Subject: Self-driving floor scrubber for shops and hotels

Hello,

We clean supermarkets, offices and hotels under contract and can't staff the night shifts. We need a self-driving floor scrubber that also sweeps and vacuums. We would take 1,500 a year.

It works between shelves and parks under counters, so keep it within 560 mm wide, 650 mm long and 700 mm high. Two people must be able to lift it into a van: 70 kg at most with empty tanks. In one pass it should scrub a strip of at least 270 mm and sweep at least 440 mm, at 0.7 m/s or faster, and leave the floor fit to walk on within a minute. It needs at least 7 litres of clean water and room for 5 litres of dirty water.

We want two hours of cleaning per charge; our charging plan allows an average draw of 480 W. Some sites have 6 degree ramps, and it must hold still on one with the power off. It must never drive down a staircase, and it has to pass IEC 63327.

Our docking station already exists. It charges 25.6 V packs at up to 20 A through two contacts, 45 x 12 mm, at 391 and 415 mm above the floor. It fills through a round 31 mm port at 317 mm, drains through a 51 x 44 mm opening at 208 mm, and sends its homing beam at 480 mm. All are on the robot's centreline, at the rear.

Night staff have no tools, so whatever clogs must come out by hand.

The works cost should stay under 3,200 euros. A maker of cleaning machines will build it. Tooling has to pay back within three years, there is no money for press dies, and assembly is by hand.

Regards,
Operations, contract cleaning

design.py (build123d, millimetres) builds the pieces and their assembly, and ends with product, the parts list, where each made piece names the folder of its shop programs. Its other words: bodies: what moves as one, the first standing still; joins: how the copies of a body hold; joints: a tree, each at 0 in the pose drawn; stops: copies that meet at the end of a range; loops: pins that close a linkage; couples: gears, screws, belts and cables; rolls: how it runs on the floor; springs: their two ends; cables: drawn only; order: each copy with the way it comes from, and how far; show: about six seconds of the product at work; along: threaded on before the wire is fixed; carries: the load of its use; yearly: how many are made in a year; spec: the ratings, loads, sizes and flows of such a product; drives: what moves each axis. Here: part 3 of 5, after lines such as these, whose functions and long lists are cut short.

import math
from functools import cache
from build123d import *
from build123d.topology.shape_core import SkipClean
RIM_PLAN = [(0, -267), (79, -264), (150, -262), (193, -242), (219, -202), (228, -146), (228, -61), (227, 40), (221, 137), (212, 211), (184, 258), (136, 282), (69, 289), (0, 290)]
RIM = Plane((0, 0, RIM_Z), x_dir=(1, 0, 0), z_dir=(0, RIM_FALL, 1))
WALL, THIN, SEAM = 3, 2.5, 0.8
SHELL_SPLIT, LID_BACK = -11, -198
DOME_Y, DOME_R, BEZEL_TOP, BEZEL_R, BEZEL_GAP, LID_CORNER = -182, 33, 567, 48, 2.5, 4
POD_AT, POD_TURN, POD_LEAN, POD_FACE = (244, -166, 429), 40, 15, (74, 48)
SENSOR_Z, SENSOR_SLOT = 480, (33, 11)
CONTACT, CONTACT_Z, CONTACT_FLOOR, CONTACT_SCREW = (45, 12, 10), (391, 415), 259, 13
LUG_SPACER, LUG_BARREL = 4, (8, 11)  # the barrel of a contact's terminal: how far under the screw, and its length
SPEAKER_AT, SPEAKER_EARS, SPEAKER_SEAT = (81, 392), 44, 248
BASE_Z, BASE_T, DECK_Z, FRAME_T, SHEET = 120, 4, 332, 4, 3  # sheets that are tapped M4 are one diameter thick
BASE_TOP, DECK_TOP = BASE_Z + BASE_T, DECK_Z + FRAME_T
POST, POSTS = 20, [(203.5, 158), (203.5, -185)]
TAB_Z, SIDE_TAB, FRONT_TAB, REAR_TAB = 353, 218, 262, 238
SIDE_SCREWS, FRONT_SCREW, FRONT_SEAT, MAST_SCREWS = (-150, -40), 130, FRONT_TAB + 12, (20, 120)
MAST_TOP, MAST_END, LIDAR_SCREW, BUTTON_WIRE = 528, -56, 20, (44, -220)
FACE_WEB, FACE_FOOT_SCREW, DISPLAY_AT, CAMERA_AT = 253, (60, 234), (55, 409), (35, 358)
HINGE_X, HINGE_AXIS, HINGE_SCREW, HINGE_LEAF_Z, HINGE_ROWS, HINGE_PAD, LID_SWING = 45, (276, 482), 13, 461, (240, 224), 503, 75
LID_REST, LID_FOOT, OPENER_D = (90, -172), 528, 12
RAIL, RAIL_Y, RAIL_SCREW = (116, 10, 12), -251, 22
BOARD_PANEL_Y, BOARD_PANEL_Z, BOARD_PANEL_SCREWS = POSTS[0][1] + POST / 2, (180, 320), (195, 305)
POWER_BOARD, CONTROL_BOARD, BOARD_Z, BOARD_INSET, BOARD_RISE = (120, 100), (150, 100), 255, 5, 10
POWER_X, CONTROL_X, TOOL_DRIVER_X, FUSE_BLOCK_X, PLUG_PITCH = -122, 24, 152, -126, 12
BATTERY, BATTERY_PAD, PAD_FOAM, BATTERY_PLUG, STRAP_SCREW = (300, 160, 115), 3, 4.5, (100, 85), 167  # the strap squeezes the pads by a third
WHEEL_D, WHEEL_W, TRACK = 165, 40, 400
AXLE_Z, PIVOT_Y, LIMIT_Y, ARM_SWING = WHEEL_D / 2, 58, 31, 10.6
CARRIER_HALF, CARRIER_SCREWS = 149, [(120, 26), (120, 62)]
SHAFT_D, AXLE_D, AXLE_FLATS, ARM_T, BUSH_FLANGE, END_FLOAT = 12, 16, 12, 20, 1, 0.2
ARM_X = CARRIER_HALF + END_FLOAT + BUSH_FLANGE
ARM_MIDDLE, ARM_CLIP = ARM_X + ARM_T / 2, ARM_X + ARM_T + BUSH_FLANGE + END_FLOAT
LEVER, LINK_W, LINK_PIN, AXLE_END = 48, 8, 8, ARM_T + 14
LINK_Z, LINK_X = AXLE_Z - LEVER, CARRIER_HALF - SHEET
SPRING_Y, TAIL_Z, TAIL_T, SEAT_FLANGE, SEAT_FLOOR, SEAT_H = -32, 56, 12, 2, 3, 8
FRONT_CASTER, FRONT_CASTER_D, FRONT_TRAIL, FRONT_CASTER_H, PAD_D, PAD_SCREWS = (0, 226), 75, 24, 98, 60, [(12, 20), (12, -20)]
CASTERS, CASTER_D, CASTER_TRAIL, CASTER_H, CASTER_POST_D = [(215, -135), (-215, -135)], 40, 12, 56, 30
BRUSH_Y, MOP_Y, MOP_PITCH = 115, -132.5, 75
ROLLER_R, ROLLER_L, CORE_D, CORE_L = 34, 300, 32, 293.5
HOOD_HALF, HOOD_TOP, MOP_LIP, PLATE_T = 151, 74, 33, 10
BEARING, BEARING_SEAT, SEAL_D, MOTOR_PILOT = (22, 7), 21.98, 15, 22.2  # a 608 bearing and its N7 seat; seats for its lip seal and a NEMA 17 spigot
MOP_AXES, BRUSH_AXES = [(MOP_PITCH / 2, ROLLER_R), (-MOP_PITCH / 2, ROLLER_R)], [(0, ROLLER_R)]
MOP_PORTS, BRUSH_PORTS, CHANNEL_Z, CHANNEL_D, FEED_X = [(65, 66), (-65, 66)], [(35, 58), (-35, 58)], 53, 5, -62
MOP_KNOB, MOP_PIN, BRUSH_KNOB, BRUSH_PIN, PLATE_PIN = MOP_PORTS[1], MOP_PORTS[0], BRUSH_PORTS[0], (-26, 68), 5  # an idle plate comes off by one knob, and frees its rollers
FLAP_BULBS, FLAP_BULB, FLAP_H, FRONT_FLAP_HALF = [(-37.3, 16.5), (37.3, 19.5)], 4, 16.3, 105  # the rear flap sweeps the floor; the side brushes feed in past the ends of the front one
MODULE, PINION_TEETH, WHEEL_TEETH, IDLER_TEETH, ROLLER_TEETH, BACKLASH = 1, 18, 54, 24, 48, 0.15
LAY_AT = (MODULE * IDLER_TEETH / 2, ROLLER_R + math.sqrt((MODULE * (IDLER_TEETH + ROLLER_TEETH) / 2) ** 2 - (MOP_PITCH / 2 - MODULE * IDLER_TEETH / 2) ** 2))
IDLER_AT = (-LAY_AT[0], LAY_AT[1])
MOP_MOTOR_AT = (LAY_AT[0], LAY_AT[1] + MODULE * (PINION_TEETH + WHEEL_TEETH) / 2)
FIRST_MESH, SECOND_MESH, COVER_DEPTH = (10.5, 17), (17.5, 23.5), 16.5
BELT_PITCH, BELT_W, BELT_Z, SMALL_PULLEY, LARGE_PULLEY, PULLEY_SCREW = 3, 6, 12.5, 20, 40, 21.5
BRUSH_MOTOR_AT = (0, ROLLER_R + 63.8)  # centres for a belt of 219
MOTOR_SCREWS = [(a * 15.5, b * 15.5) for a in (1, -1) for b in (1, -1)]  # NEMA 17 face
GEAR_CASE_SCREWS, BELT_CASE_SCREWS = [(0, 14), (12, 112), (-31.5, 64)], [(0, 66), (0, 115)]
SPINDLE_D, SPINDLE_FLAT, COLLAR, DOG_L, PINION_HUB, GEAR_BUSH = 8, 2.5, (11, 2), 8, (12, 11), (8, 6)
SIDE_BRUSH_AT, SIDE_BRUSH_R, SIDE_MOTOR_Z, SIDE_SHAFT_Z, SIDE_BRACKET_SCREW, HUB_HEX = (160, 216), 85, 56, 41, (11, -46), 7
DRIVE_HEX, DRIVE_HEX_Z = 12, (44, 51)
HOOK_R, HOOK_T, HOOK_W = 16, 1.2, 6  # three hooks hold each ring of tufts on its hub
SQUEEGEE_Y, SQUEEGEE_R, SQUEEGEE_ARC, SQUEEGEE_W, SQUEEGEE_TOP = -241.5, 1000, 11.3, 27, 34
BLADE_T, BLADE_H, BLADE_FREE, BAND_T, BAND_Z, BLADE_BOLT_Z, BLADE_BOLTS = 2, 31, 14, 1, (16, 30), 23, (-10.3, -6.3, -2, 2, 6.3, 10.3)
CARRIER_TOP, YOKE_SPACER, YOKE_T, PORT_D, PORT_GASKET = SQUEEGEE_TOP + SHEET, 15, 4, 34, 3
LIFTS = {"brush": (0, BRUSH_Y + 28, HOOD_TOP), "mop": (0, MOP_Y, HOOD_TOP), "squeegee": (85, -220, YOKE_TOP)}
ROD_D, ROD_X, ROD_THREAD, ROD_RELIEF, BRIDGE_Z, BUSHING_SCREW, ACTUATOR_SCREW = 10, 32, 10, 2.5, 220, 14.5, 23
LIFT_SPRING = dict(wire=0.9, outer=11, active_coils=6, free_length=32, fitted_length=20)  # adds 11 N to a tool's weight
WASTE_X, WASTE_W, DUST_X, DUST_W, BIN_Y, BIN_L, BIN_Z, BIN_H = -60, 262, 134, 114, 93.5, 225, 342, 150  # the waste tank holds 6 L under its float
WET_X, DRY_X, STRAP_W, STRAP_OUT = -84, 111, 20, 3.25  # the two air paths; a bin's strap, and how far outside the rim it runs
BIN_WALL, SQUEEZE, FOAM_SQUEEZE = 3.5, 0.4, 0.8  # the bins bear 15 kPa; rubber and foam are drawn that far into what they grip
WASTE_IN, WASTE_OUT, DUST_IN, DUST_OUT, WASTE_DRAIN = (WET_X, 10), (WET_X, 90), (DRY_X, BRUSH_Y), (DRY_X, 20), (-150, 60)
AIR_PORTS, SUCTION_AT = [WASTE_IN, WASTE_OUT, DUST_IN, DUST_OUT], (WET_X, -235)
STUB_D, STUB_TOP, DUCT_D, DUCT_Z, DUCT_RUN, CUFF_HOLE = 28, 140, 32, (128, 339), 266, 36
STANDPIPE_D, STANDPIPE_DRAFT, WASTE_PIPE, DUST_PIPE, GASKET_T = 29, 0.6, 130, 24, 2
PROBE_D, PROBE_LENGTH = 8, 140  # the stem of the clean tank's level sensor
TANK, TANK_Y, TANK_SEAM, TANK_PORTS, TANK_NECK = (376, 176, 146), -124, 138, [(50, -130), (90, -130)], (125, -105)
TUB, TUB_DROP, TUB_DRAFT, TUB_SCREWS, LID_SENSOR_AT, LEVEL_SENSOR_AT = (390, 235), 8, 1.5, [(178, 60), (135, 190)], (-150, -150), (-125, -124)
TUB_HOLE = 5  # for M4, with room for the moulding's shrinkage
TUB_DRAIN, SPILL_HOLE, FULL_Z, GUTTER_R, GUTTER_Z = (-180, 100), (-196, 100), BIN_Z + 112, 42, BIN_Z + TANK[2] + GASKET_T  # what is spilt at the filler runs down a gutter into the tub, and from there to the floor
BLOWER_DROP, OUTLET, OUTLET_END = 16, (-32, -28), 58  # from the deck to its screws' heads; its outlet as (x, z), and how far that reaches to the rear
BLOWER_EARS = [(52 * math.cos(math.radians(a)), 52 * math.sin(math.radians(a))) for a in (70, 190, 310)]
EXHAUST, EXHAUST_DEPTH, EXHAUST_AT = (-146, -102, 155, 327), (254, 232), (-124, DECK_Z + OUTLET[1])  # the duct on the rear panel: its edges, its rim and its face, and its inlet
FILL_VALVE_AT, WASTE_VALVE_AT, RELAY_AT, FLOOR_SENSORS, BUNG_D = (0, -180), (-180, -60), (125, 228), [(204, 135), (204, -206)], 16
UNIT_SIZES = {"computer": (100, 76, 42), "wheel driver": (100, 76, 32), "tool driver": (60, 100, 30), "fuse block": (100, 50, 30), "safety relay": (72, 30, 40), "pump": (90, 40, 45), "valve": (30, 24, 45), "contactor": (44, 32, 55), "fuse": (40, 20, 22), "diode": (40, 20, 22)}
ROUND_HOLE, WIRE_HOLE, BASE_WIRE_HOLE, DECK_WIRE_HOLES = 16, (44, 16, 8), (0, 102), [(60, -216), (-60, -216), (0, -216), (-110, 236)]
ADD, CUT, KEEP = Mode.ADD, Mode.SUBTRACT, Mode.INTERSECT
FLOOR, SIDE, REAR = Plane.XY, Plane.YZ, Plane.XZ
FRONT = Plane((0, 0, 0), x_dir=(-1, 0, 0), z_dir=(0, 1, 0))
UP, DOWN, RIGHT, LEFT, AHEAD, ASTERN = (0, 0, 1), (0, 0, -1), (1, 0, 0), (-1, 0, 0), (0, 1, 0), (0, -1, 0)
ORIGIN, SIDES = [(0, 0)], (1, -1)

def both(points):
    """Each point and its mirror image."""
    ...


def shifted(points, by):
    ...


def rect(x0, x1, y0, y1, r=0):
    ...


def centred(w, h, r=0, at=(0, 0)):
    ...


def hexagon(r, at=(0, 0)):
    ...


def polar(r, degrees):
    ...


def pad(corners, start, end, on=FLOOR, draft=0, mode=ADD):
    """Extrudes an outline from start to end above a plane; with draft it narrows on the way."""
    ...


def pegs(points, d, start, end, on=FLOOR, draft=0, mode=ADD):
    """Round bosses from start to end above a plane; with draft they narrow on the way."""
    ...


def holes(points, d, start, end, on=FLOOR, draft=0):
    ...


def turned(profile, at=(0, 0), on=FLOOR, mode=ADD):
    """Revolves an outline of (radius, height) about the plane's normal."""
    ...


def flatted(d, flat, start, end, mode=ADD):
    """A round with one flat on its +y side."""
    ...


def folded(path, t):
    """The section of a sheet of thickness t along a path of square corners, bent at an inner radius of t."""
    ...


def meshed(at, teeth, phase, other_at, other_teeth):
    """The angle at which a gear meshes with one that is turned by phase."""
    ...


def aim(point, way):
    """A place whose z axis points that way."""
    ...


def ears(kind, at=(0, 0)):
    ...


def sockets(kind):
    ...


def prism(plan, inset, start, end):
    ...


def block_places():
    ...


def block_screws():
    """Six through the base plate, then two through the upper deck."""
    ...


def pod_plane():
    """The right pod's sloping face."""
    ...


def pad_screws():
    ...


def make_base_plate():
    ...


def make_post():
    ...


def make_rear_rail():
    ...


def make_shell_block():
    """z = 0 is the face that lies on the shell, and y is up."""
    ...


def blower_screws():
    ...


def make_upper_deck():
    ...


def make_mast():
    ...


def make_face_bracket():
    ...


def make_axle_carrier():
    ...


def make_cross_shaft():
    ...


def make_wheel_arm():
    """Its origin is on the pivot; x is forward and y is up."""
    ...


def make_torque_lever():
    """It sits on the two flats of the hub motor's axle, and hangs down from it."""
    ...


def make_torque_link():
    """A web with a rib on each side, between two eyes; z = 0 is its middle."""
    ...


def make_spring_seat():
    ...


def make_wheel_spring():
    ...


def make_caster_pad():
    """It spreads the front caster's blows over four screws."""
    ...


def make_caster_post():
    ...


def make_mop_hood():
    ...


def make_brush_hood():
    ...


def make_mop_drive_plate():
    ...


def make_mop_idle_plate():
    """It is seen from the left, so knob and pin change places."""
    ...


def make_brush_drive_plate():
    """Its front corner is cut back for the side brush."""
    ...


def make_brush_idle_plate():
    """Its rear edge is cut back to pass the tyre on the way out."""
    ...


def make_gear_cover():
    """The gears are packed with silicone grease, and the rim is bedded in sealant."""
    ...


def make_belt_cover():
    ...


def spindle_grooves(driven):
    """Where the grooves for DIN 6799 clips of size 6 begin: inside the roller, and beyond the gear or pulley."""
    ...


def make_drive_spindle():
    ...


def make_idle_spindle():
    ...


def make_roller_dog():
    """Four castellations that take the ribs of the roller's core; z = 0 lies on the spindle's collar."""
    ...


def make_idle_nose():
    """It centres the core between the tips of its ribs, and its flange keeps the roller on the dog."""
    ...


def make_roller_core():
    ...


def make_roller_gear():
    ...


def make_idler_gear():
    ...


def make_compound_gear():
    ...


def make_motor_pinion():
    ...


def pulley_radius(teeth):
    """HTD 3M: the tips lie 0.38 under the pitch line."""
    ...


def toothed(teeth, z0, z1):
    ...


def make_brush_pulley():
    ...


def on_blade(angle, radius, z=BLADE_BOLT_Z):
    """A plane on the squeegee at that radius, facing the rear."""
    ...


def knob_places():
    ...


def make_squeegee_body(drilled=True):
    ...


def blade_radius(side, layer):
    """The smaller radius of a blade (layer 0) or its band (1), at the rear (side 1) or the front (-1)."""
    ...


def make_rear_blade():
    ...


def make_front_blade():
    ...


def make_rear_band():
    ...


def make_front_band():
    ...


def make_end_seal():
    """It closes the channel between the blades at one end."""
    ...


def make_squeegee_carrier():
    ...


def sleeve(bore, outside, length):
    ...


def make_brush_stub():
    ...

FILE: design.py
def make_clean_tank_top():
    (length, width, height), neck = TANK, shifted([TANK_NECK], (0, -TANK_Y))
    with BuildPart() as top:
        pad(centred(length, width, 24), TANK_SEAM, height, draft=1)
        pad(centred(length - 2 * WALL, width - 2 * WALL, 24 - WALL), TANK_SEAM, height - WALL, draft=1, mode=CUT)
        pegs(neck, 56, height, height + 12, draft=1)
        holes(neck, 50, height - WALL, height + 12, draft=-0.6)
        holes(shifted([LEVEL_SENSOR_AT], (0, -TANK_Y)), BUNG_D, height - WALL, height)
    return top.part


def gutter(grow):
    """From round the filler neck forward into the tub."""
    (x, y), r, end = TANK_NECK, GUTTER_R + grow, BIN_Y - TUB[1] / 2 + 6 - grow
    return [(x - r, y - r, r - 0.1), (x + r, y - r, r - 0.1), (x + r, end), (x - r, end)]

def full_seat():
    """On the inside of the tub's left wall, at the height of a full waste tank."""
    lean = math.radians(TUB_DRAFT)
    return Plane((-TUB[0] / 2 - (FULL_Z - DECK_TOP - THIN) * math.tan(lean), BIN_Y, FULL_Z), z_dir=(math.cos(lean), 0, math.sin(lean)))


def make_tub(drilled=True):
    """A catch basin: its holes grip the port seats or stand in a collar, and it has a drain."""
    (w, h), at, floor = TUB, (0, BIN_Y), DECK_TOP + THIN
    with SkipClean(), BuildPart() as tub:
        pad(centred(w + 2 * THIN, h + 2 * THIN, 32 + THIN, at), DECK_TOP, 520, draft=-TUB_DRAFT)
        pad(gutter(THIN), GUTTER_Z, 520, draft=-TUB_DRAFT)
        pad(centred(700, 700), -TUB_DROP - 1, 80, RIM, mode=CUT)
        with BuildPart():
            add(prism(RIM_PLAN, 13.5, 450, 530))
            pad(rect(-260, 260, LID_BACK + 3, 244), 400, 600, mode=KEEP)
            pad(centred(700, 700), -TUB_DROP - THIN, -TUB_DROP, RIM, mode=KEEP)
        pad(centred(w, h, 32, at), floor, 520, draft=-TUB_DRAFT, mode=CUT)
        pad(gutter(0), GUTTER_Z + THIN, 520, draft=-TUB_DRAFT, mode=CUT)
        pad(rect(-52, 52, -260, -34, 20), 470, 530, mode=CUT)
        holes([TANK_NECK], 64, 470, 530)
        holes(AIR_PORTS, 46 - 2 * SQUEEZE, DECK_TOP, floor)
        pegs([WASTE_DRAIN], 31, floor, BIN_Z - 0.5, draft=1)
        holes([WASTE_DRAIN], 27, DECK_TOP, BIN_Z)
        holes([TUB_DRAIN], 13, DECK_TOP, floor)
        holes(both(TUB_SCREWS), TUB_HOLE, DECK_TOP, floor)
        holes(blower_screws(), 6, DECK_TOP, DECK_TOP + 0.8)
        holes(both([LID_REST]), OPENER_D, 470, 530)
        holes([(LID_SENSOR_AT[0] - 45, LID_SENSOR_AT[1])], 14, 470, 530)
        if drilled:
            holes(ORIGIN, BUNG_D, -2 * THIN, 1, full_seat())
    return tub.part


# ---- Bought units: their outsides only
def make_hub_axle():
    """A 6.5 inch hub motor's fixed part; z = 0 is the arm's outer face, and its threaded end has two flats."""
    wheel, r, shoulder, lever = TRACK / 2 - ARM_X - ARM_T, AXLE_D / 2, BUSH_FLANGE + 0.1, -ARM_T - BUSH_FLANGE - END_FLOAT
    with BuildPart() as axle:
        turned([(3, -AXLE_END), (r - 0.8, -AXLE_END), (r, 1 - AXLE_END), (r, lever), (r - 0.03, lever), (r - 0.03, shoulder), (12, shoulder), (12, wheel - 12), (55, wheel - 12), (55, wheel + 12), (0, wheel + 12), (0, -ARM_T), (3, -ARM_T)])
        for s in SIDES:
            pad(rect(s * AXLE_FLATS / 2, s * AXLE_D, -r, r), -AXLE_END, lever, mode=CUT)
    return axle.part


def make_hub_rotor():
    half, rim = WHEEL_W / 2, WHEEL_D / 2 - 14
    with BuildPart() as rotor:
        turned([(12.05, -half + 1), (rim - 4, -half + 1), (rim, -half), (rim, half), (rim - 4, half - 1), (30, half - 3), (22, half - 1), (0, half - 1), (0, 12.2), (55.5, 12.2), (55.5, -12.2), (12.05, -12.2)])
        holes([polar(45, 60 * k) for k in range(6)], 16, half - 4, half)
    return rotor.part


def make_tyre():
    half, rim, r = WHEEL_W / 2, WHEEL_D / 2 - 14, WHEEL_D / 2
    with BuildPart() as tyre:
        turned([(rim, -half), (r, -half, 6), *[p for z in (-8, 6) for p in ((r, z), (r - 2, z), (r - 2, z + 2), (r, z + 2))], (r, half, 6), (rim, half)])
    return tyre.part


def caster_stem(height, head, thread, length):
    with BuildPart() as stem:
        turned([(0, height - head / 4), (head / 4, height - head / 4), (head / 4, height - head / 6), (head / 2, height - head / 6), (head / 2, height), (thread / 2, height), (thread / 2, height + length), (0, height + length)])
    return stem.part


def caster_fork(height, head, d, width, trail):
    top, cheek = height - head / 6 - 0.05, width / 2 + 0.3
    with BuildPart() as fork:
        pegs(ORIGIN, head, d + 2, top)
        holes(ORIGIN, head / 2 + 0.1, height - head / 4 - 0.1, top)
        for s in (1, -1):
            pad([(-head / 3, d + 3), (head / 3, d + 3), (d / 7 - trail, d / 3, d / 9), (-d / 7 - trail, d / 3, d / 9)], s * cheek, s * (cheek + d / 18), SIDE)
        pegs([(-trail, d / 2)], d / 6, -cheek - d / 12, cheek + d / 12, SIDE)
    return fork.part


def caster_wheel(d, width):
    with BuildPart() as wheel:
        turned([(d / 12 + 0.05, -width / 2), (d / 2, -width / 2, width / 5), (d / 2, width / 2, width / 5), (d / 12 + 0.05, width / 2)])
    return wheel.part


def make_tool_motor():
    """A 42 mm brushless motor; z = 0 is its mounting face."""
    with BuildPart() as motor:
        pad(centred(42, 42, 5), -10, 0)
        pad(centred(41, 41, 9), -88, -10)
        pad(centred(42, 42, 5), -100, -88)
        pegs(ORIGIN, 22, 0, 2)
        holes(ORIGIN, 5.06, -10, 2)
        holes(ORIGIN, 20.4, -88.1, -9.9)
        holes(MOTOR_SCREWS, 3, -7.5, 0)
    return motor.part


def make_tool_rotor():
    with BuildPart() as rotor:
        pegs(ORIGIN, 20, -88, -10)
        pegs(ORIGIN, 5, -10, 24)
        pad(rect(-3, 3, 2, 3), 9, 24, mode=CUT)
    return rotor.part


def make_motor_pulley():
    top = BELT_Z + BELT_W + 0.3
    with BuildPart() as pulley:
        toothed(SMALL_PULLEY, BELT_Z - 0.3, top)
        pegs(ORIGIN, 23, BELT_Z - 1.5, BELT_Z - 0.3)
        pegs(ORIGIN, 12, top, 24)
        holes(ORIGIN, 5.02, 0, 24)
        holes([(0, PULLEY_SCREW)], 3, 0, 6, FRONT)
    return pulley.part


def make_belt():
    small, large, span = pulley_radius(SMALL_PULLEY), pulley_radius(LARGE_PULLEY), BRUSH_MOTOR_AT[1] - ROLLER_R
    lean = math.degrees(math.asin((large - small) / span))
    with BuildPart() as belt:
        for grow, mode in ((1.3, ADD), (0, CUT)):
            low, high = [polar(large + grow, a) for a in (180 - lean, -90, lean)], shifted([polar(small + grow, a) for a in (lean, 90, 180 - lean)], (0, span))
            loop = Wire([Edge.make_three_point_arc(*low), Edge.make_line(low[2], high[0]), Edge.make_three_point_arc(*high), Edge.make_line(high[2], low[0])])
            extrude(Face(loop), amount=BELT_W, dir=UP, mode=mode)
    return belt.part


def flap(half):
    """A rubber strip with a bulb on its upper edge; its origin is the bulb's middle."""
    with BuildPart() as strip:
        pegs(ORIGIN, FLAP_BULB + SQUEEZE, -half, half, SIDE)
        pad(rect(-1, 1, -FLAP_H, 0), -half, half, SIDE)
    return strip.part


def make_mop_sleeve():
    with BuildPart() as pile:
        turned([(CORE_D / 2 + 0.05, 3.5 - ROLLER_L / 2), (ROLLER_R - 6, 3.5 - ROLLER_L / 2), (ROLLER_R, -ROLLER_L / 2), (ROLLER_R, ROLLER_L / 2), (ROLLER_R - 6, ROLLER_L / 2 - 3.5), (CORE_D / 2 + 0.05, ROLLER_L / 2 - 3.5)])
    return pile.part


def make_bristle_sleeve():
    """Six rows of tufts, in a V that works the litter toward the dust port."""
    with BuildPart() as bristles:
        pegs(ORIGIN, CORE_D + 6, -CORE_L / 2, CORE_L / 2)
        for k in range(15):
            z = (k - 7) * 19.5
            star = [Vector(x, y).rotate(Axis.Z, 60 * row + 0.45 * abs(z + DRY_X)) for row in range(6) for x, y in ((17, -1.5), (ROLLER_R - 0.1, -2), (ROLLER_R - 0.1, 2), (17, 1.5))]
            pad([(p.X, p.Y) for p in star], z - 8.5, z + 8.5)
        holes(ORIGIN, CORE_D + 0.1, -CORE_L / 2, CORE_L / 2)
    return bristles.part


def make_side_bristles():
    r, web = SIDE_BRUSH_R - 0.1, SIDE_SHAFT_Z - 3
    with BuildPart() as ring_of_tufts:
        turned([(12, 24), (23.5, 24), (23.5, web), (10, web), (10, web + 3), (3.5, web + 3), (3.5, web - 3), (12, web - 3)])
        pad(hexagon(HUB_HEX + 0.15), web, web + 3, mode=CUT)
        for k in range(18):
            pad([(22, 28.5), (22, 25), (r, 0.2), (r, 1.5)], -2.5, 2.5, Plane((0, 0, 0), x_dir=(*polar(1, 20 * k), 0), z_dir=(*polar(1, 20 * k - 90), 0)))
        inner, barb, catch = HOOK_R - HOOK_T, HOOK_R + 0.5, DRIVE_HEX_Z[0] + 0.1  # the hooks catch on the hub's top
        for k in range(3):
            pad([(inner, web - 1), (HOOK_R, web - 1), (HOOK_R, catch), (barb, catch + 0.5), (barb, catch + 0.9), (inner + 0.4, catch + 2.4), (inner, catch + 2.4)], -HOOK_W / 2, HOOK_W / 2,
                Plane((0, 0, 0), x_dir=(*polar(1, 120 * k), 0), z_dir=(*polar(1, 120 * k - 90), 0)))
    return ring_of_tufts.part


def make_gearmotor():
    with BuildPart() as motor:
        turned([(3.03, -3), (6, -3), (6, 0), (18.5, 0), (18.5, 26), (17, 26), (17, 68), (6, 68), (6, 71), (0, 71), (0, 14.1), (5.1, 14.1), (5.1, 7.9), (3.03, 7.9)])
        holes(both([(14, 0)]), 3, 0, 7)
    return motor.part


def make_gearmotor_shaft():
    tip = SIDE_SHAFT_Z - SIDE_MOTOR_Z
    with BuildPart() as shaft:
        pegs(ORIGIN, 10, 8, 14)
        pegs(ORIGIN, 6, tip, 8)
        pad(rect(-3, 3, 2.5, 4), tip, DRIVE_HEX_Z[1] - SIDE_MOTOR_Z, mode=CUT)
        holes(ORIGIN, 3, tip, tip + 9)
    return shaft.part


def make_drive_hex():
    with BuildPart() as adapter:
        pad(hexagon(DRIVE_HEX / math.sqrt(3)), *DRIVE_HEX_Z)
        flatted(6.04, 2.52, *DRIVE_HEX_Z, CUT)
    return adapter.part


def actuator(stroke):
    with BuildPart() as case:
        pad(centred(32, 2 * ACTUATOR_SCREW + 10, 4), 0, 3)
        pad(centred(32, 36, 6), 3, 42)
        pegs(ORIGIN, 24, 42, 88)
        holes(ORIGIN, 12.1, 50, 88)
        holes(ORIGIN, 16.1, 76 - stroke, 82)
        holes([(0, s * ACTUATOR_SCREW) for s in (1, -1)], 4.5, 0, 3)
    return case.part


def actuator_rod(stroke, sink):
    """Its first shoulder lifts the bridge; the nut draws the spring's washer against the second."""
    piston, shoulder, seat = 76 - stroke, BRIDGE_Z - sink - BASE_TOP, BRIDGE_Z - BASE_TOP + BASE_T + LIFT_SPRING["fitted_length"]
    with BuildPart() as rod:
        turned([(0, piston), (8, piston), (8, piston + 6), (6, piston + 6), (6, shoulder), (4, shoulder), (4, seat), (3, seat), (3, seat + 10), (0, seat + 10)])
    return rod.part


def make_linear_bushing():
    """LMH10L."""
    with BuildPart() as bushing:
        pad(centred(25, 40, 10), 0, 6)
        pegs(ORIGIN, 19, 6, 55)
        holes(ORIGIN, ROD_D + 0.02, 0, 55)
        holes([(0, s * BUSHING_SCREW) for s in (1, -1)], 4.5, 0, 6)
    return bushing.part


def flanged_bush(d):
    r = d / 2
    with BuildPart() as bush:
        turned([(r, -BUSH_FLANGE), (r + 4, -BUSH_FLANGE), (r + 4, 0), (r + 1, 0), (r + 1, 8), (r, 8)])
    return bush.part


def air_hose(*corners):
    with BuildPart() as hose:
        with BuildLine() as path:
            FilletPolyline(*corners, radius=48)
        with BuildSketch(Plane(corners[0], z_dir=path.line % 0)):
            Circle(DUCT_D / 2)
            Circle(DUCT_D / 2 - 1.5, mode=CUT)
        sweep(path=path.line)
    return hose.part


def make_suction_hose():
    return air_hose((*SUCTION_AT, DUCT_Z[0]), (*SUCTION_AT, DUCT_RUN), (*WASTE_IN, DUCT_RUN), (*WASTE_IN, DUCT_Z[1]))


def outlet(ahead):
    """The point on the water blower's outlet that far ahead of its end."""
    return WASTE_OUT[0] + OUTLET[0], WASTE_OUT[1] - OUTLET_END + ahead, DECK_Z + OUTLET[1]


def make_exhaust_hose():
    """It leads the damp air past the electrics, to the duct on the rear panel."""
    (x, z), end = EXHAUST_AT, DUCT_Z[0] - BASE_TOP - EXHAUST_DEPTH[1]
    return air_hose((x, end, z), (x, end + 80, z), outlet(-60), outlet(14))


def make_hose_clamp():
    with BuildPart() as clamp:
        add(sleeve(DUCT_D, DUCT_D + 1.4, 9))
        pad(centred(16, 7, 2, (0, -DUCT_D / 2 - 3.8)), 0, 9)
    return clamp.part


def make_blower():
    """It hangs under the upper deck (z = 0), draws from above and blows out to the rear."""
    with BuildPart() as blower:
        turned([(0, -84), (26, -84), (28, -82), (28, -46), (44, -44), (45, -14), (41, -9), (DUCT_D / 2, -9), (DUCT_D / 2, DUCT_Z[1] - DECK_Z), (0, DUCT_Z[1] - DECK_Z)])
        pegs([OUTLET], DUCT_D - 3, 0, OUTLET_END, REAR)
        for x, y in BLOWER_EARS:
            pad(centred(16, 11, 2, (50, 0)), -BLOWER_DROP, -10, Plane((0, 0, 0), x_dir=(x, y, 0), z_dir=UP))
        pegs(BLOWER_EARS, 10, -10, 0)
        holes(BLOWER_EARS, 4.5, -BLOWER_DROP, 0)
        holes(ORIGIN, 27, -20, 10)
        holes(ORIGIN, 80, -41, -15)
        holes([OUTLET], 24, 0, OUTLET_END, REAR)
    return blower.part


def unit(kind):
    """A boxed unit with an ear at each end."""
    length, width, height = UNIT_SIZES[kind]
    with BuildPart() as box:
        pad(centred(length + 22, min(width, 30), 4), 0, 3)
        holes(ears(kind), 4.5, 0, 3)
        if kind == "pump":
            pad(rect(5, length / 2, -width / 2, width / 2, 5), 3, height)
            pegs([(0, height / 2 + 2)], width - 4, -length / 2, 5, SIDE)
            pegs([(25, 10), (25, -10)], 9, height, height + 14)
        elif kind == "valve":
            pad(centred(length, width, 3), 3, height / 2 + 3)
            pegs(ORIGIN, width, height / 2 + 3, height)
            pegs([(0, 16)], 8, -width / 2 - 10, width / 2 + 10, REAR)
        elif kind in ("contactor", "fuse", "diode"):
            pad(centred(length, width, 4), 3, height - 9)
            pegs(both([(length / 4, 0)]), 17, height - 9, height, draft=12)  # a rubber boot over each stud
        else:
            pad(centred(length, width, 3), 0, height)
            for x in sockets(kind):  # a cooling groove and a keyed socket
                pad(centred(7, width, 0, (x, 0)), height - 6, height, mode=CUT)
                pad(shifted([(-5, -4.5), (5, -4.5), (5, 3), (3.5, 4.5), (-5, 4.5)], (x, 12)), width / 2 - 6, width / 2, REAR, mode=CUT)
    return box.part


def make_battery():
    length, width, height = BATTERY
    with BuildPart() as pack:
        pad(centred(length, width, 8), 0, height)
        pad(centred(4 * PLUG_PITCH + 4, 16, 2, BATTERY_PLUG), width / 2, width / 2 + 10, REAR)
    return pack.part


def make_lidar():
    rise = BEZEL_TOP - MAST_TOP
    with BuildPart() as lidar:
        turned([(0, 0), (30, 0), (30, rise - 5), (25, rise - 5), (25, rise + 24, 24), (0, rise + 24)])
        holes(both([(LIDAR_SCREW, 0)]), 4, 0, 8)
    return lidar.part


def panel_unit(width, height, depth, screw_x):
    """A display or camera with two tapped holes in its back."""
    with BuildPart() as box:
        pad(centred(width, height, 5), 0, depth)
        holes(both([(screw_x, 0)]), 4, 0, 7)
        if depth > 15:
            holes([(-28, 0), (0, 0), (28, 0)], 9, depth - 1, depth)
    return box.part


def slab(length, width, depth, r=2):
    with BuildPart() as box:
        pad(centred(length, width, r), 0, depth)
    return box.part


def bung(wall, head, lens=0):
    """A sensor in a barbed rubber bung; z = 0 is the wall's face, and a lens looks down from it at 45 degrees."""
    r = BUNG_D / 2
    with BuildPart() as sensor:
        turned([(0, -wall - 5), (r - 0.8, -wall - 5), (r + 0.8, -wall - 0.3), (r + SQUEEZE, -wall), (r + SQUEEZE, 0), (r + 3, 0), (r + 3, head, 1), (0, head)])
        if lens:
            pegs(ORIGIN, lens, 0, lens, Plane((0, 2, 0), z_dir=(0, -1, 1)))
    return sensor.part


def make_level_sensor():
    """A capacitive stem in a bung, which reads the clean tank from its floor to its top; z = 0 is the tank's top."""
    with BuildPart() as sensor:
        add(bung(WALL, 7))
        pegs(ORIGIN, PROBE_D, 0, -PROBE_LENGTH)
    return sensor.part


def make_cable_lug():
    """An angled ring terminal; z = 0 lies on its spacer."""
    drop, length = LUG_BARREL
    with BuildPart() as lug:
        pad(rect(-4, 4, -drop - 4, 4, 3.9), 0, 1)
        pegs([(0, -drop)], 6.4, 1, length)
        holes(ORIGIN, 4.3, 0, 1)
        holes([(0, -drop)], 3.8, 2, length)
    return lug.part


def make_carry_strap():
    """It lies on a bin's lid, and slides up through the ears until its sewn ends catch; z = 0 is the bin's rim."""
    t, y, end = 1.2, BIN_L / 2 + STRAP_OUT, -BIN_WALL - 20
    top = GASKET_T + BIN_WALL + t / 2
    with BuildPart() as strap:
        pad(folded([(-y, end), (-y, top), (y, top), (y, end)], t), -STRAP_W / 2, STRAP_W / 2, SIDE)
        for s in SIDES:
            pad(rect(s * y - 2.4, s * y + 2.4, end - 12, end, 1.5), -STRAP_W / 2, STRAP_W / 2, SIDE)
    return strap.part


def make_tub_drain():
    """A rubber spout that grips the drain tube; z = 0 is the tub's underside."""
    with BuildPart() as spout:
        turned([(4, -14), (6, -14), (6.8, -3), (6.8, THIN), (8.5, THIN), (8.5, THIN + 0.8), (4, THIN + 0.8)])
    return spout.part


def make_cable_bushing():
    length, width, r = WIRE_HOLE
    with BuildPart() as bushing:
        pad(centred(length + 5, width + 5, r + 2.5), 0, 1.5)
        pad(centred(length + 0.5, width + 0.5, r + 0.24), 0, -FRAME_T)
        pad(centred(length + 1.2, width + 1.2, r + 0.59), -FRAME_T, -6)
        pad(centred(length - 2.4, width - 2.4, r - 1.2), -6, 1.5, mode=CUT)
    return bushing.part


def make_round_bushing():
    r = ROUND_HOLE / 2
    with BuildPart() as bushing:
        turned([(r - 1.2, -5), (r, -5), (r + 0.6, -FRAME_T), (r + 0.25, -FRAME_T), (r + 0.25, 0), (r + 1.5, 0), (r + 1.5, 1.5), (r - 1.2, 1.5)])
    return bushing.part


def make_peg_cup():
    """z = 0 is the floor of the vent cover's recess."""
    with BuildPart() as cup:
        turned([(2.1, -0.5), (3.8, -0.5), (3.8, -3.2), (5, -3.2), (5, -4.6), (1.7, -4.6), (1.7, -1.2)])
    return cup.part


def make_lid_opener():
    foot, r = BIN_Z + TANK[2], OPENER_D / 2
    with BuildPart() as opener:
        turned([(0, foot), (r - 0.5, foot), (r + 0.04, foot + 8), (r + 0.04, foot + 17), (r + 2.5, foot + 17), (r + 2.5, foot + 19), (r, foot + 19), (r, LID_FOOT - 5), (4, LID_FOOT - 5), (4, LID_FOOT - 3), (7, LID_FOOT - 3), (7, LID_FOOT), (0, LID_FOOT)])
    return opener.part


def make_dock_sensor():
    length, width = SENSOR_SLOT
    with BuildPart() as sensor:
        pad(centred(length + 5, width + 5, 7.9), 0, 5)
        pad(centred(length - 0.2, width - 0.2, 5.3), 5, 10)
    return sensor.part


def make_speaker():
    with BuildPart() as speaker:
        pad(centred(2 * SPEAKER_EARS + 8, 10, 4), -2, 0)
        pad(centred(74, 58, 28), -2, 6)
        pegs(ORIGIN, 34, -14, -2)
        turned([(0, 1), (8, 0), (26, 6), (0, 6)], mode=CUT)
        holes(both([(SPEAKER_EARS, 0)]), 3.3, -2, 0)
    return speaker.part


def make_push_button():
    with BuildPart() as button:
        turned([(0, -11), (5, -11), (5, -9), (6, -9), (6, 0), (6.8, 0), (6.8, 0.8), (5.5, 2.2), (3, 3), (0, 3.2)])
    return button.part


def make_panel_fitting(socket):
    with BuildPart() as fitting:
        turned([(0, -18), (6, -18), (6, 0), (8, 0), (8, 4), (7, 5), (5, 5), (5, 6.5), (0, 6.5)])
        if socket:
            holes(ORIGIN, 8, -4, 7)
    return fitting.part


def make_stop_switch():
    with BuildPart() as switch:
        turned([(0, -28), (7.5, -28), (7.5, -13), (8, -13), (8, 0), (12, 0), (12, 3.5), (10, 5), (4.05, 5), (4.05, 0), (5.1, 0), (5.1, -5), (0, -5)])
    return switch.part


def make_stop_cap():
    with BuildPart() as cap:
        turned([(0, -2), (5, -2), (5, 0), (4, 0), (4, 9), (11.5, 9), (13, 11), (13, 16), (11.5, 17.5), (0, 18.5)])
        holes([polar(16.4, 45 * k + 22.5) for k in range(8)], 8, 9, 19)
    return cap.part


def make_hinge_base():
    """A concealed friction hinge: its origin is on the pin, and it lies as in the robot."""
    y, z = FACE_WEB - HINGE_AXIS[0], HINGE_LEAF_Z - HINGE_AXIS[1]
    with BuildPart() as base:
        pad(centred(2 * HINGE_SCREW + 10, 16, 3, (0, z)), y, y + 3, FRONT)
        for s in (1, -1):
            pad([(y + 1, z - 6), (y + 8, z - 6), (1.5, -8), (1.5, 0), (-3, 0), (-6, -11), (y + 1, z + 6)], s * 4.1, s * 7.5, SIDE)
            pegs(ORIGIN, 7, s * 4.1, s * 7.5, SIDE)
        pegs(ORIGIN, 4, -7.5, 7.5, SIDE)
        holes(both([(HINGE_SCREW, z)]), 4.5, y, y + 3, FRONT)
    return base.part


def make_hinge_arm():
    (y, far), z = [row - HINGE_AXIS[0] for row in HINGE_ROWS], HINGE_PAD - HINGE_AXIS[1]
    with BuildPart() as arm:
        pad([(1, -2), (-1, 2), (-16, -8), (y + 2, 5), (y + 2, z - 1), (y - 2, z - 1), (y - 2, 3), (-16.5, -13)], -4, 4, SIDE)
        pegs(ORIGIN, 7, -4, 4, SIDE)
        pad(rect(-HINGE_SCREW - 5, HINGE_SCREW + 5, far - 6, y + 6, 3), z - 3, z)
        holes(ORIGIN, 4, -4, 4, SIDE)
        holes(both([(HINGE_SCREW, y), (HINGE_SCREW, far)]), 4.3, z - 3, z)
    return arm.part


def make_coupling():
    top = BIN_Z - DECK_TOP
    with BuildPart() as coupling:
        turned([(3.5, -26), (5, -26), (5, -12), (9, -10), (9, 0), (12, 0), (12, top), (6.12, top), (6.12, -2), (3.5, -4)])
    return coupling.part


def make_drain_valve():
    with BuildPart() as valve:
        turned([(2.5, -7), (4.04, -7), (3.98, 0), (2.5, 0)])
    return valve.part


def make_hose_barb():
    with BuildPart() as barb:
        turned([(1.4, -5), (2.5, -5), (2.5, 0), (2.1, 0), (2.1, 11), (2.5, 11), (1.9, 16), (1.4, 16)])
        pad(hexagon(4.6), 0, 4)
        holes(ORIGIN, 2.8, -5, 16)
    return barb.part


def pipe_top(height):
    """The outer radius of a standpipe at that height."""
    return STANDPIPE_D / 2 - (height - BIN_WALL) * math.tan(math.radians(STANDPIPE_DRAFT))


def pipe_cap(pipe, outside, below, above):
    """A filter or strainer that is pushed over a standpipe; z = 0 is the pipe's end."""
    low, high, r = pipe_top(pipe - 10) - 0.04, pipe_top(pipe) - 0.04, outside / 2
    with BuildPart() as cap:
        turned([(low + 2, -below), (r, -below), (r, above), (0, above), (0, above - 2), (r - 2, above - 2), (r - 2, 2 - below), (low + 2, 2 - below)])
        turned([(low, -10), (low + 2.5, -10 - max(below - 10, 0)), (low + 2.5, 1.5), (high - 1.5, 1.5), (high - 1.5, 0), (high, 0)])
        for k in range(4):
            pad(rect(r - 5, r + 1, -r / 3, r / 3), 4 - below, above - 4, Plane((0, 0, 0), x_dir=(*polar(1, 90 * k), 0), z_dir=UP), mode=CUT)
    return cap.part


def make_dust_bag():
    low, high, at = pipe_top(DUST_PIPE - 10) - 0.35, pipe_top(DUST_PIPE) - 0.35, (DUST_X - DRY_X, 8.5)
    with BuildPart() as bag:
        pad(centred(101, 151, 24, at), -12, 117)
        pad(centred(99, 149, 23, at), -10, 116, mode=CUT)
        turned([(0, -12), (low + 2, -12), (low + 2, 0), (0, 0)])
        turned([(0, -12), (low + 0.1, -12), (low, -10), (high, 0), (0, 0)], mode=CUT)
    return bag.part


def make_tank_cap():
    with BuildPart() as cap:
        turned([(22.5, -9), (24.5, -9), (25.1 + SQUEEZE, -5), (25.15 + SQUEEZE, 0), (31, 0), (31, 5), (29, 7), (4, 7), (4, 4), (22.5, 4)])
    return cap.part


def knob(length):
    with BuildPart() as part:
        turned([(0, -length), (2.5, -length), (2.5, 0), (6, 0), (6, 7), (11, 9), (11, 15), (0, 16)])
        holes([polar(13.5, 72 * k) for k in range(5)], 9, 6, 17)
    return part.part


def hex_spacer(d, flats, length, stud):
    """Its stud points down from z = 0."""
    with BuildPart() as spacer:
        pad(hexagon(flats / math.sqrt(3)), 0, length)
        pegs(ORIGIN, d, -stud, 0)
        holes(ORIGIN, d, length - 8, length)
    return spacer.part


def shoulder_screw(d, length, shoulder_d, shoulder, head_d, head):
    """DIN 923; z = 0 is the end of its shoulder."""
    with BuildPart() as part:
        turned([(0, -length), (d / 2, -length), (d / 2, 0), (shoulder_d / 2 - 0.02, 0), (shoulder_d / 2 - 0.02, shoulder), (head_d / 2, shoulder), (head_d / 2, shoulder + head, 0.5), (0, shoulder + head)])
        pad(centred(head_d + 1, d / 4), shoulder + head / 2, shoulder + head, mode=CUT)
    return part.part


# ---- Standard parts
def screw(kind, d, length):
    """z = 0 is the face that bears on the work."""
    r, tip = d / 2, [(0, -length), (0.38 * d, -length), (d / 2, 0.12 * d - length)]
    cap_r = {3: 2.75, 4: 3.5, 5: 4.25, 6: 5, 8: 6.5}.get(d)
    profile = {"cap": lambda: tip + [(r, 0), (cap_r, 0), (cap_r, 0.9 * d), (0.9 * cap_r, d), (0, d)],
               "button": lambda: tip + [(r, 0), (0.95 * d if d < 6 else 5.25, 0), (0.95 * d if d < 6 else 5.25, 0.08 * d), (0.7 * d, 0.36 * d), (0.39 * d, 0.55 * d), (0, 0.55 * d)],
               "tapping": lambda: [(0, -length), (0.1 * d, -length), (r, 0.8 * d - length), (r, 0), (0.95 * d, 0), (0.95 * d, 0.48 * d), (0.62 * d, 0.83 * d), (0, 0.83 * d)],
               "countersunk": lambda: tip + [(r, -1.5), (d, 0), (0, 0)],
               "sunk": lambda: tip + [(r, -0.62 * d), (1.12 * d, 0), (0, 0)],
               "set": lambda: tip + [(r, 0), (0, 0)]}[kind]()
    top = profile[-1][1]
    with BuildPart() as part:
        turned(profile)
        pad(hexagon(0.4 * d if kind == "cap" else 0.3 * d), top - 0.4 * d, top, mode=CUT)
    return part.part


def nut(d, flats, height, collar=0):
    with BuildPart() as part:
        pad(hexagon(flats / math.sqrt(3)), 0, height)
        if collar:
            pegs(ORIGIN, 0.9 * flats, height, height + collar)
        holes(ORIGIN, d, 0, height + collar)
    return part.part


def e_clip(groove, outside, t):
    with BuildPart() as clip:
        add(sleeve(groove, outside, t))
        pad(rect(0, outside, -0.4 * groove, 0.4 * groove), 0, t, mode=CUT)
    return clip.part


def insert(d, length):
    with BuildPart() as bush:
        turned(rect(d / 2, d / 2 + 0.5, -length, 0))
    return bush.part


def dowel(d, length):
    with BuildPart() as pin:
        turned([(0, 0), (d / 2 - 0.6, 0), (d / 2, 0.6), (d / 2, length - 0.6), (d / 2 - 0.6, length), (0, length)])
    return pin.part


# ---- Places
def outward(side, x, y=0, z=0):
    """A place on the right (1) or left (-1) whose z axis points outward and whose y axis points up."""
    return Plane((side * x, y, z), x_dir=(0, side, 0), z_dir=(side, 0, 0)).location


def standing(points, z, way=UP):
    return [aim((x, y, z), way) for x, y in points]


def on_rear(points, depth, way=ASTERN):
    return [aim((x, -depth, z), way) for x, z in points]


LAY_TURN = meshed(MOP_AXES[0], ROLLER_TEETH, 0, LAY_AT, IDLER_TEETH)
PINION_TURN = meshed(LAY_AT, WHEEL_TEETH, LAY_TURN, MOP_MOTOR_AT, PINION_TEETH) % (360 / PINION_TEETH)
IDLER_TURN = meshed(LAY_AT, IDLER_TEETH, LAY_TURN, IDLER_AT, IDLER_TEETH)
REAR_MOP_TURN = meshed(IDLER_AT, IDLER_TEETH, IDLER_TURN, MOP_AXES[1], ROLLER_TEETH) % (360 / ROLLER_TEETH)
ROLLERS = {"front mop": (1, MOP_Y + MOP_PITCH / 2, 0), "rear mop": (1, MOP_Y - MOP_PITCH / 2, REAR_MOP_TURN), "brush": (-1, BRUSH_Y, 0)}  # driven side, y, angle
DRIVE_ENDS = [outward(s, HOOD_HALF, y, ROLLER_R) * Rot(0, 0, a) for s, y, a in ROLLERS.values()]
IDLE_ENDS = [outward(-s, HOOD_HALF, y, ROLLER_R) * Rot(0, 0, -a) for s, y, a in ROLLERS.values()]
MIDDLES = [outward(s, 0, y, ROLLER_R) * Rot(0, 0, a) for s, y, a in ROLLERS.values()]
MOP_END, BRUSH_END = outward(1, HOOD_HALF, MOP_Y), outward(-1, HOOD_HALF, BRUSH_Y)
MOP_IDLE_END, BRUSH_IDLE_END = outward(-1, HOOD_HALF, MOP_Y), outward(1, HOOD_HALF, BRUSH_Y)
MOTORS = [MOP_END * Pos(*MOP_MOTOR_AT), BRUSH_END * Pos(*BRUSH_MOTOR_AT)]
PINION = MOTORS[0] * Rot(0, 0, PINION_TURN)
LIFT_AT = [(x, y) for x, y, _ in LIFTS.values()]
RODS = [(x + s * ROD_X, y) for x, y in LIFT_AT for s in SIDES]
BRIDGE_TOP = BRIDGE_Z + BASE_T
LIFT_NUT_Z = BRIDGE_TOP + LIFT_SPRING["fitted_length"]
SPRINGS = both([(ARM_MIDDLE, SPRING_Y)])
BOARD_PANEL = FRONT.offset(BOARD_PANEL_Y).location
TOOL_DRIVER, FUSE_BLOCK = BOARD_PANEL * Pos(TOOL_DRIVER_X, BOARD_Z, FRAME_T), BOARD_PANEL * Pos(FUSE_BLOCK_X, BOARD_Z) * Rot(0, 180, 0)
FILL_VALVE, WASTE_VALVE, SAFETY_RELAY = [Pos(*at, DECK_Z) * Rot(0, 180, 0) for at in (FILL_VALVE_AT, WASTE_VALVE_AT, RELAY_AT)]

POD_FACES = [Plane((s * POD_AT[0], *POD_AT[1:]), x_dir=pod_plane().x_dir, z_dir=(s * pod_plane().z_dir.X, pod_plane().z_dir.Y, pod_plane().z_dir.Z)).location for s in SIDES]
HINGES = [Pos(s * HINGE_X, *HINGE_AXIS) for s in SIDES]
BIN_TOP = BIN_Z + BIN_H
LINK_PINS, LINK_PLAY = [(s, y) for s in SIDES for y in (PIVOT_Y, 0)], 0.3
END_SEALS = [Plane(end.origin, x_dir=end.z_dir * -s, z_dir=end.x_dir * s).location for s in SIDES for end in [on_blade(s * SQUEEGEE_ARC, SQUEEGEE_R, 0)]]
LUGS = [FRONT.offset(LUG_SPACER - CONTACT_FLOOR).location * Pos(0, z) for z in CONTACT_Z]

if __name__ == "__main__":
    cap = cache(lambda d, length: screw("cap", d, length))
    button = cache(lambda d, length: screw("button", d, length))
    tapping = cache(lambda d, length: screw("tapping", d, length))
    once = cache(lambda make, *sizes: make(*sizes))
    assembly = Compound(children=[
        Pos(0, 0, BASE_Z) * make_base_plate(),  # Base plate-1
        *[Pos(x, y, BASE_TOP) * once(make_post) for x, y in both(POSTS)],  # Post
        *[p * button(6, 16) for p in standing(both(POSTS), BASE_Z, DOWN) + standing(both(POSTS), DECK_TOP)],  # Post screw
        Pos(0, 0, DECK_Z) * make_upper_deck(),  # Upper deck-1
        Pos(0, RAIL_Y, BASE_TOP) * make_rear_rail(),  # Rear rail-1
        *[p * button(4, 12) for p in standing(both([(RAIL_SCREW, RAIL_Y + 1)]), BASE_Z, DOWN)],  # Rail screw
        *[p * once(make_shell_block) for p in block_places()],  # Shell block
        *[p * button(4, 12) for p in standing(block_screws()[:6], BASE_Z, DOWN) + standing(block_screws()[6:], DECK_Z, DOWN)],  # Block screw
        Location() * make_mast(),  # Mast-1
        *[p * button(4, 8) for p in on_rear(both([(x, TAB_Z) for x in MAST_SCREWS]), REAR_TAB + FRAME_T)],  # Mast screw
        Location() * make_face_bracket(),  # Face bracket-1
        *[p * button(4, 8) for p in standing(both([FACE_FOOT_SCREW]), DECK_TOP + FRAME_T)],  # Face bracket screw

        Pos(0, 0, BASE_Z) * make_axle_carrier(),  # Axle carrier-1
        *[p * button(4, 8) for p in standing(both(CARRIER_SCREWS), BASE_Z - SHEET, DOWN)],  # Carrier screw
        *[outward(1, 0, y, AXLE_Z) * once(make_cross_shaft) for y in (PIVOT_Y, LIMIT_Y)],  # Cross shaft
        *[outward(s, ARM_CLIP + 0.025, y, AXLE_Z) * Rot(0, 0, 90) * once(e_clip, 10, 20, 1.2) for y in (PIVOT_Y, LIMIT_Y) for s in SIDES],  # Shaft clip
        *[outward(s, ARM_X - BUSH_FLANGE, LIMIT_Y, AXLE_Z) * once(sleeve, SHAFT_D - SQUEEZE, 15, ARM_T + 2 * BUSH_FLANGE) for s in SIDES],  # Travel stop
        *[outward(1, s * ARM_MIDDLE - ARM_T / 2, PIVOT_Y, AXLE_Z) * once(make_wheel_arm) for s in SIDES],  # Wheel arm
        *[aim((s * ARM_MIDDLE + e * ARM_T / 2, PIVOT_Y, AXLE_Z), (-e, 0, 0)) * once(flanged_bush, SHAFT_D) for s in SIDES for e in SIDES],  # Pivot bush
        *[aim((s * ARM_MIDDLE + e * ARM_T / 2, 0, AXLE_Z), (-e, 0, 0)) * once(flanged_bush, AXLE_D) for s in SIDES for e in SIDES],  # Axle bush
        *[p * once(make_spring_seat) for p in standing(SPRINGS, TAIL_Z) + standing(SPRINGS, BASE_Z, DOWN)],  # Spring seat
        *[p * cap(4, 8) for p in standing(SPRINGS, TAIL_Z + SEAT_FLOOR) + standing(SPRINGS, BASE_Z - SEAT_FLOOR, DOWN)],  # Seat screw
        *[p * once(make_wheel_spring) for p in standing(SPRINGS, TAIL_Z + SEAT_FLANGE)],  # Wheel spring
        *[outward(s, ARM_X + ARM_T, 0, AXLE_Z) * once(make_hub_axle) for s in SIDES],  # Hub stator
        *[outward(s, TRACK / 2, 0, AXLE_Z) * once(make_hub_rotor) for s in SIDES],  # Hub rotor
        *[outward(s, TRACK / 2, 0, AXLE_Z) * once(make_tyre) for s in SIDES],  # Tyre
        *[outward(s, LINK_X, 0, AXLE_Z) * once(make_torque_lever) for s in SIDES],  # Torque lever
        *[outward(s, LINK_X - 8, 0, AXLE_Z) * once(nut, AXLE_D, 24, 8) for s in SIDES],  # Axle nut
        *[outward(s, LINK_X - (LINK_W + LINK_PLAY) / 2, PIVOT_Y / 2, LINK_Z) * once(make_torque_link) for s in SIDES],  # Torque link
        *[aim((s * LINK_X, y, LINK_Z), (-s, 0, 0)) * once(shoulder_screw, 6, 9, LINK_PIN, LINK_W + LINK_PLAY, 13, 3.1) for s, y in LINK_PINS],  # Link screw
        *[outward(s, CARRIER_HALF, y, LINK_Z) * once(nut, 6, 10, 5.2) for s, y in LINK_PINS],  # Link nut
        Pos(*FRONT_CASTER, FRONT_CASTER_H) * make_caster_pad(),  # Caster pad-1
        *[p * cap(6, 16) for p in standing(pad_screws(), BASE_TOP)],  # Pad screw
        Pos(*FRONT_CASTER) * caster_stem(FRONT_CASTER_H, 56, 10, 16),  # Front caster stem-1
        Pos(*FRONT_CASTER) * caster_fork(FRONT_CASTER_H, 56, FRONT_CASTER_D, 25, FRONT_TRAIL),  # Front caster fork-1
        outward(1, FRONT_CASTER[0], FRONT_CASTER[1] - FRONT_TRAIL, FRONT_CASTER_D / 2) * caster_wheel(FRONT_CASTER_D, 25),  # Front caster wheel-1
        *[Pos(x, y, CASTER_H) * once(make_caster_post) for x, y in CASTERS],  # Caster post
        *[p * cap(8, 16) for p in standing(CASTERS, BASE_TOP)],  # Caster screw
        *[Pos(x, y) * once(caster_stem, CASTER_H, 34, 8, 14) for x, y in CASTERS],  # Caster stem
        *[Pos(x, y) * once(caster_fork, CASTER_H, 34, CASTER_D, 17, CASTER_TRAIL) for x, y in CASTERS],  # Caster fork
        *[outward(1, x, y - CASTER_TRAIL, CASTER_D / 2) * once(caster_wheel, CASTER_D, 17) for x, y in CASTERS],  # Caster wheel

        Pos(0, MOP_Y) * make_mop_hood(),  # Mop hood-1
        *[outward(s, HOOD_HALF - 0.2, MOP_Y, CHANNEL_Z) * once(screw, "set", 6, 6) for s in SIDES],  # Channel plug
        Pos(FEED_X, MOP_Y, HOOD_TOP) * make_hose_barb(),  # Hose barb-1
        Pos(0, BRUSH_Y) * make_brush_hood(),  # Brush hood-1
        Pos(*DUST_IN, HOOD_TOP) * make_brush_stub(),  # Brush stub-1
        Pos(0, BRUSH_Y + FLAP_BULBS[0][0], FLAP_BULBS[0][1]) * flap(ROLLER_L / 2),  # Rear flap-1
        Pos(0, BRUSH_Y + FLAP_BULBS[1][0], FLAP_BULBS[1][1]) * flap(FRONT_FLAP_HALF),  # Front flap-1
        MOP_END * make_mop_drive_plate(),  # Mop drive plate-1
        MOP_IDLE_END * make_mop_idle_plate(),  # Mop idle plate-1
        BRUSH_END * make_brush_drive_plate(),  # Brush drive plate-1
        BRUSH_IDLE_END * make_brush_idle_plate(),  # Brush idle plate-1
        *[end * Pos(*p, PLATE_T) * button(5, 20) for end, ports in ((MOP_END, MOP_PORTS), (BRUSH_END, BRUSH_PORTS)) for p in ports],  # Hood screw
        *[outward(s, HOOD_HALF + PLATE_T, middle + y, z) * once(knob, 18) for s, middle, (y, z) in ((-1, MOP_Y, MOP_KNOB), (1, BRUSH_Y, BRUSH_KNOB))],  # Deck knob
        *[outward(s, HOOD_HALF - 6, middle + y, z) * once(dowel, PLATE_PIN, 16) for s, middle, (y, z) in ((-1, MOP_Y, MOP_PIN), (1, BRUSH_Y, BRUSH_PIN))],  # Plate pin
        *[p * once(sleeve, 13, *BEARING) for p in DRIVE_ENDS + IDLE_ENDS],  # Bearing outer ring
        *[p * once(sleeve, SPINDLE_D, 12.5, BEARING[1]) for p in DRIVE_ENDS + IDLE_ENDS],  # Bearing inner ring
        *[p * Pos(0, 0, BEARING[1] + 0.2) * once(sleeve, SPINDLE_D, SEAL_D + 0.3, 3) for p in DRIVE_ENDS],  # Lip seal
        *[p * once(make_drive_spindle) for p in DRIVE_ENDS],  # Drive spindle
        *[p * once(make_idle_spindle) for p in IDLE_ENDS],  # Idle spindle
        *[p * Pos(0, 0, -COLLAR[1]) * once(make_roller_dog) for p in DRIVE_ENDS],  # Roller dog
        *[p * Pos(0, 0, -COLLAR[1]) * once(make_idle_nose) for p in IDLE_ENDS],  # Idle nose
        *[p * once(make_roller_core) for p in MIDDLES],  # Roller core
        *[p * once(make_mop_sleeve) for p in MIDDLES[:2]],  # Mop sleeve
        MIDDLES[2] * make_bristle_sleeve(),  # Bristle sleeve-1
        *[p * Pos(0, 0, z + 0.02) * once(e_clip, 6, 12, 0.7) for ends, driven in ((DRIVE_ENDS, True), (IDLE_ENDS, False)) for z in spindle_grooves(driven)[::-1] for p in ends],  # Spindle clip
        *[p * once(make_tool_motor) for p in MOTORS],  # Tool motor
        *[p * once(make_tool_rotor) for p in (PINION, MOTORS[1])],  # Tool rotor
        *[p * Pos(x, y, PLATE_T) * button(3, 16) for p in MOTORS for x, y in MOTOR_SCREWS],  # Motor screw
        PINION * make_motor_pinion(),  # Motor pinion-1
        PINION * aim((0, PINION_HUB[0] / 2, PINION_HUB[1] + 3), AHEAD) * screw("set", 3, 4),  # Pinion set screw-1
        MOP_END * Pos(*LAY_AT) * dowel(6, 24),  # Gear pin-1
        MOP_END * Pos(*IDLER_AT, 1) * dowel(6, 16),  # Idler pin-1
        MOP_END * Pos(*LAY_AT) * Rot(0, 0, LAY_TURN) * make_compound_gear(),  # Compound gear-1
        MOP_END * Pos(*IDLER_AT) * Rot(0, 0, IDLER_TURN) * make_idler_gear(),  # Idler gear-1
        *[MOP_END * Pos(*at, z) * once(sleeve, 6.04, *GEAR_BUSH) for at, z in ((LAY_AT, FIRST_MESH[0]), (LAY_AT, SECOND_MESH[0]), (IDLER_AT, FIRST_MESH[0] + 0.25))],  # Gear bush
        *[p * once(make_roller_gear) for p in DRIVE_ENDS[:2]],  # Roller gear
        MOP_END * Pos(0, 0, PLATE_T) * make_gear_cover(),  # Gear cover-1
        MOTORS[1] * make_motor_pulley(),  # Motor pulley-1
        MOTORS[1] * aim((0, 6, PULLEY_SCREW), AHEAD) * screw("set", 3, 4),  # Pulley set screw-1
        DRIVE_ENDS[2] * make_brush_pulley(),  # Brush pulley-1
        DRIVE_ENDS[2] * Pos(0, 0, BELT_Z) * make_belt(),  # Belt-1
        BRUSH_END * Pos(0, 0, PLATE_T) * make_belt_cover(),  # Belt cover-1
        *[end * Pos(x, y, PLATE_T + COVER_DEPTH) * button(3, 25) for end, points in ((MOP_END, GEAR_CASE_SCREWS), (BRUSH_END, BELT_CASE_SCREWS)) for x, y in points],  # Cover screw

        Location() * make_squeegee_body(),  # Squeegee body-1
        Location() * make_rear_blade(),  # Rear blade-1
        Location() * make_front_blade(),  # Front blade-1
        Location() * make_rear_band(),  # Rear band-1
        Location() * make_front_band(),  # Front band-1
        *[on_blade(a, blade_radius(1, 1) + BAND_T).location * button(4, 40) for a in BLADE_BOLTS],  # Blade bolt
        *[on_blade(a, blade_radius(-1, 1)).location * Rot(180, 0, 0) * once(nut, 4, 7, 3.2, 1.8) for a in BLADE_BOLTS],  # Blade nut
        *[p * once(insert, 5, 6) for p in standing(knob_places(), SQUEEGEE_TOP)],  # Knob insert
        *[p * once(make_end_seal) for p in END_SEALS],  # End seal
        Pos(0, 0, SQUEEGEE_TOP) * make_squeegee_carrier(),  # Squeegee carrier-1
        *[p * once(hex_spacer, 5, 8, YOKE_SPACER, 8) for p in standing(knob_places(), CARRIER_TOP)],  # Yoke spacer
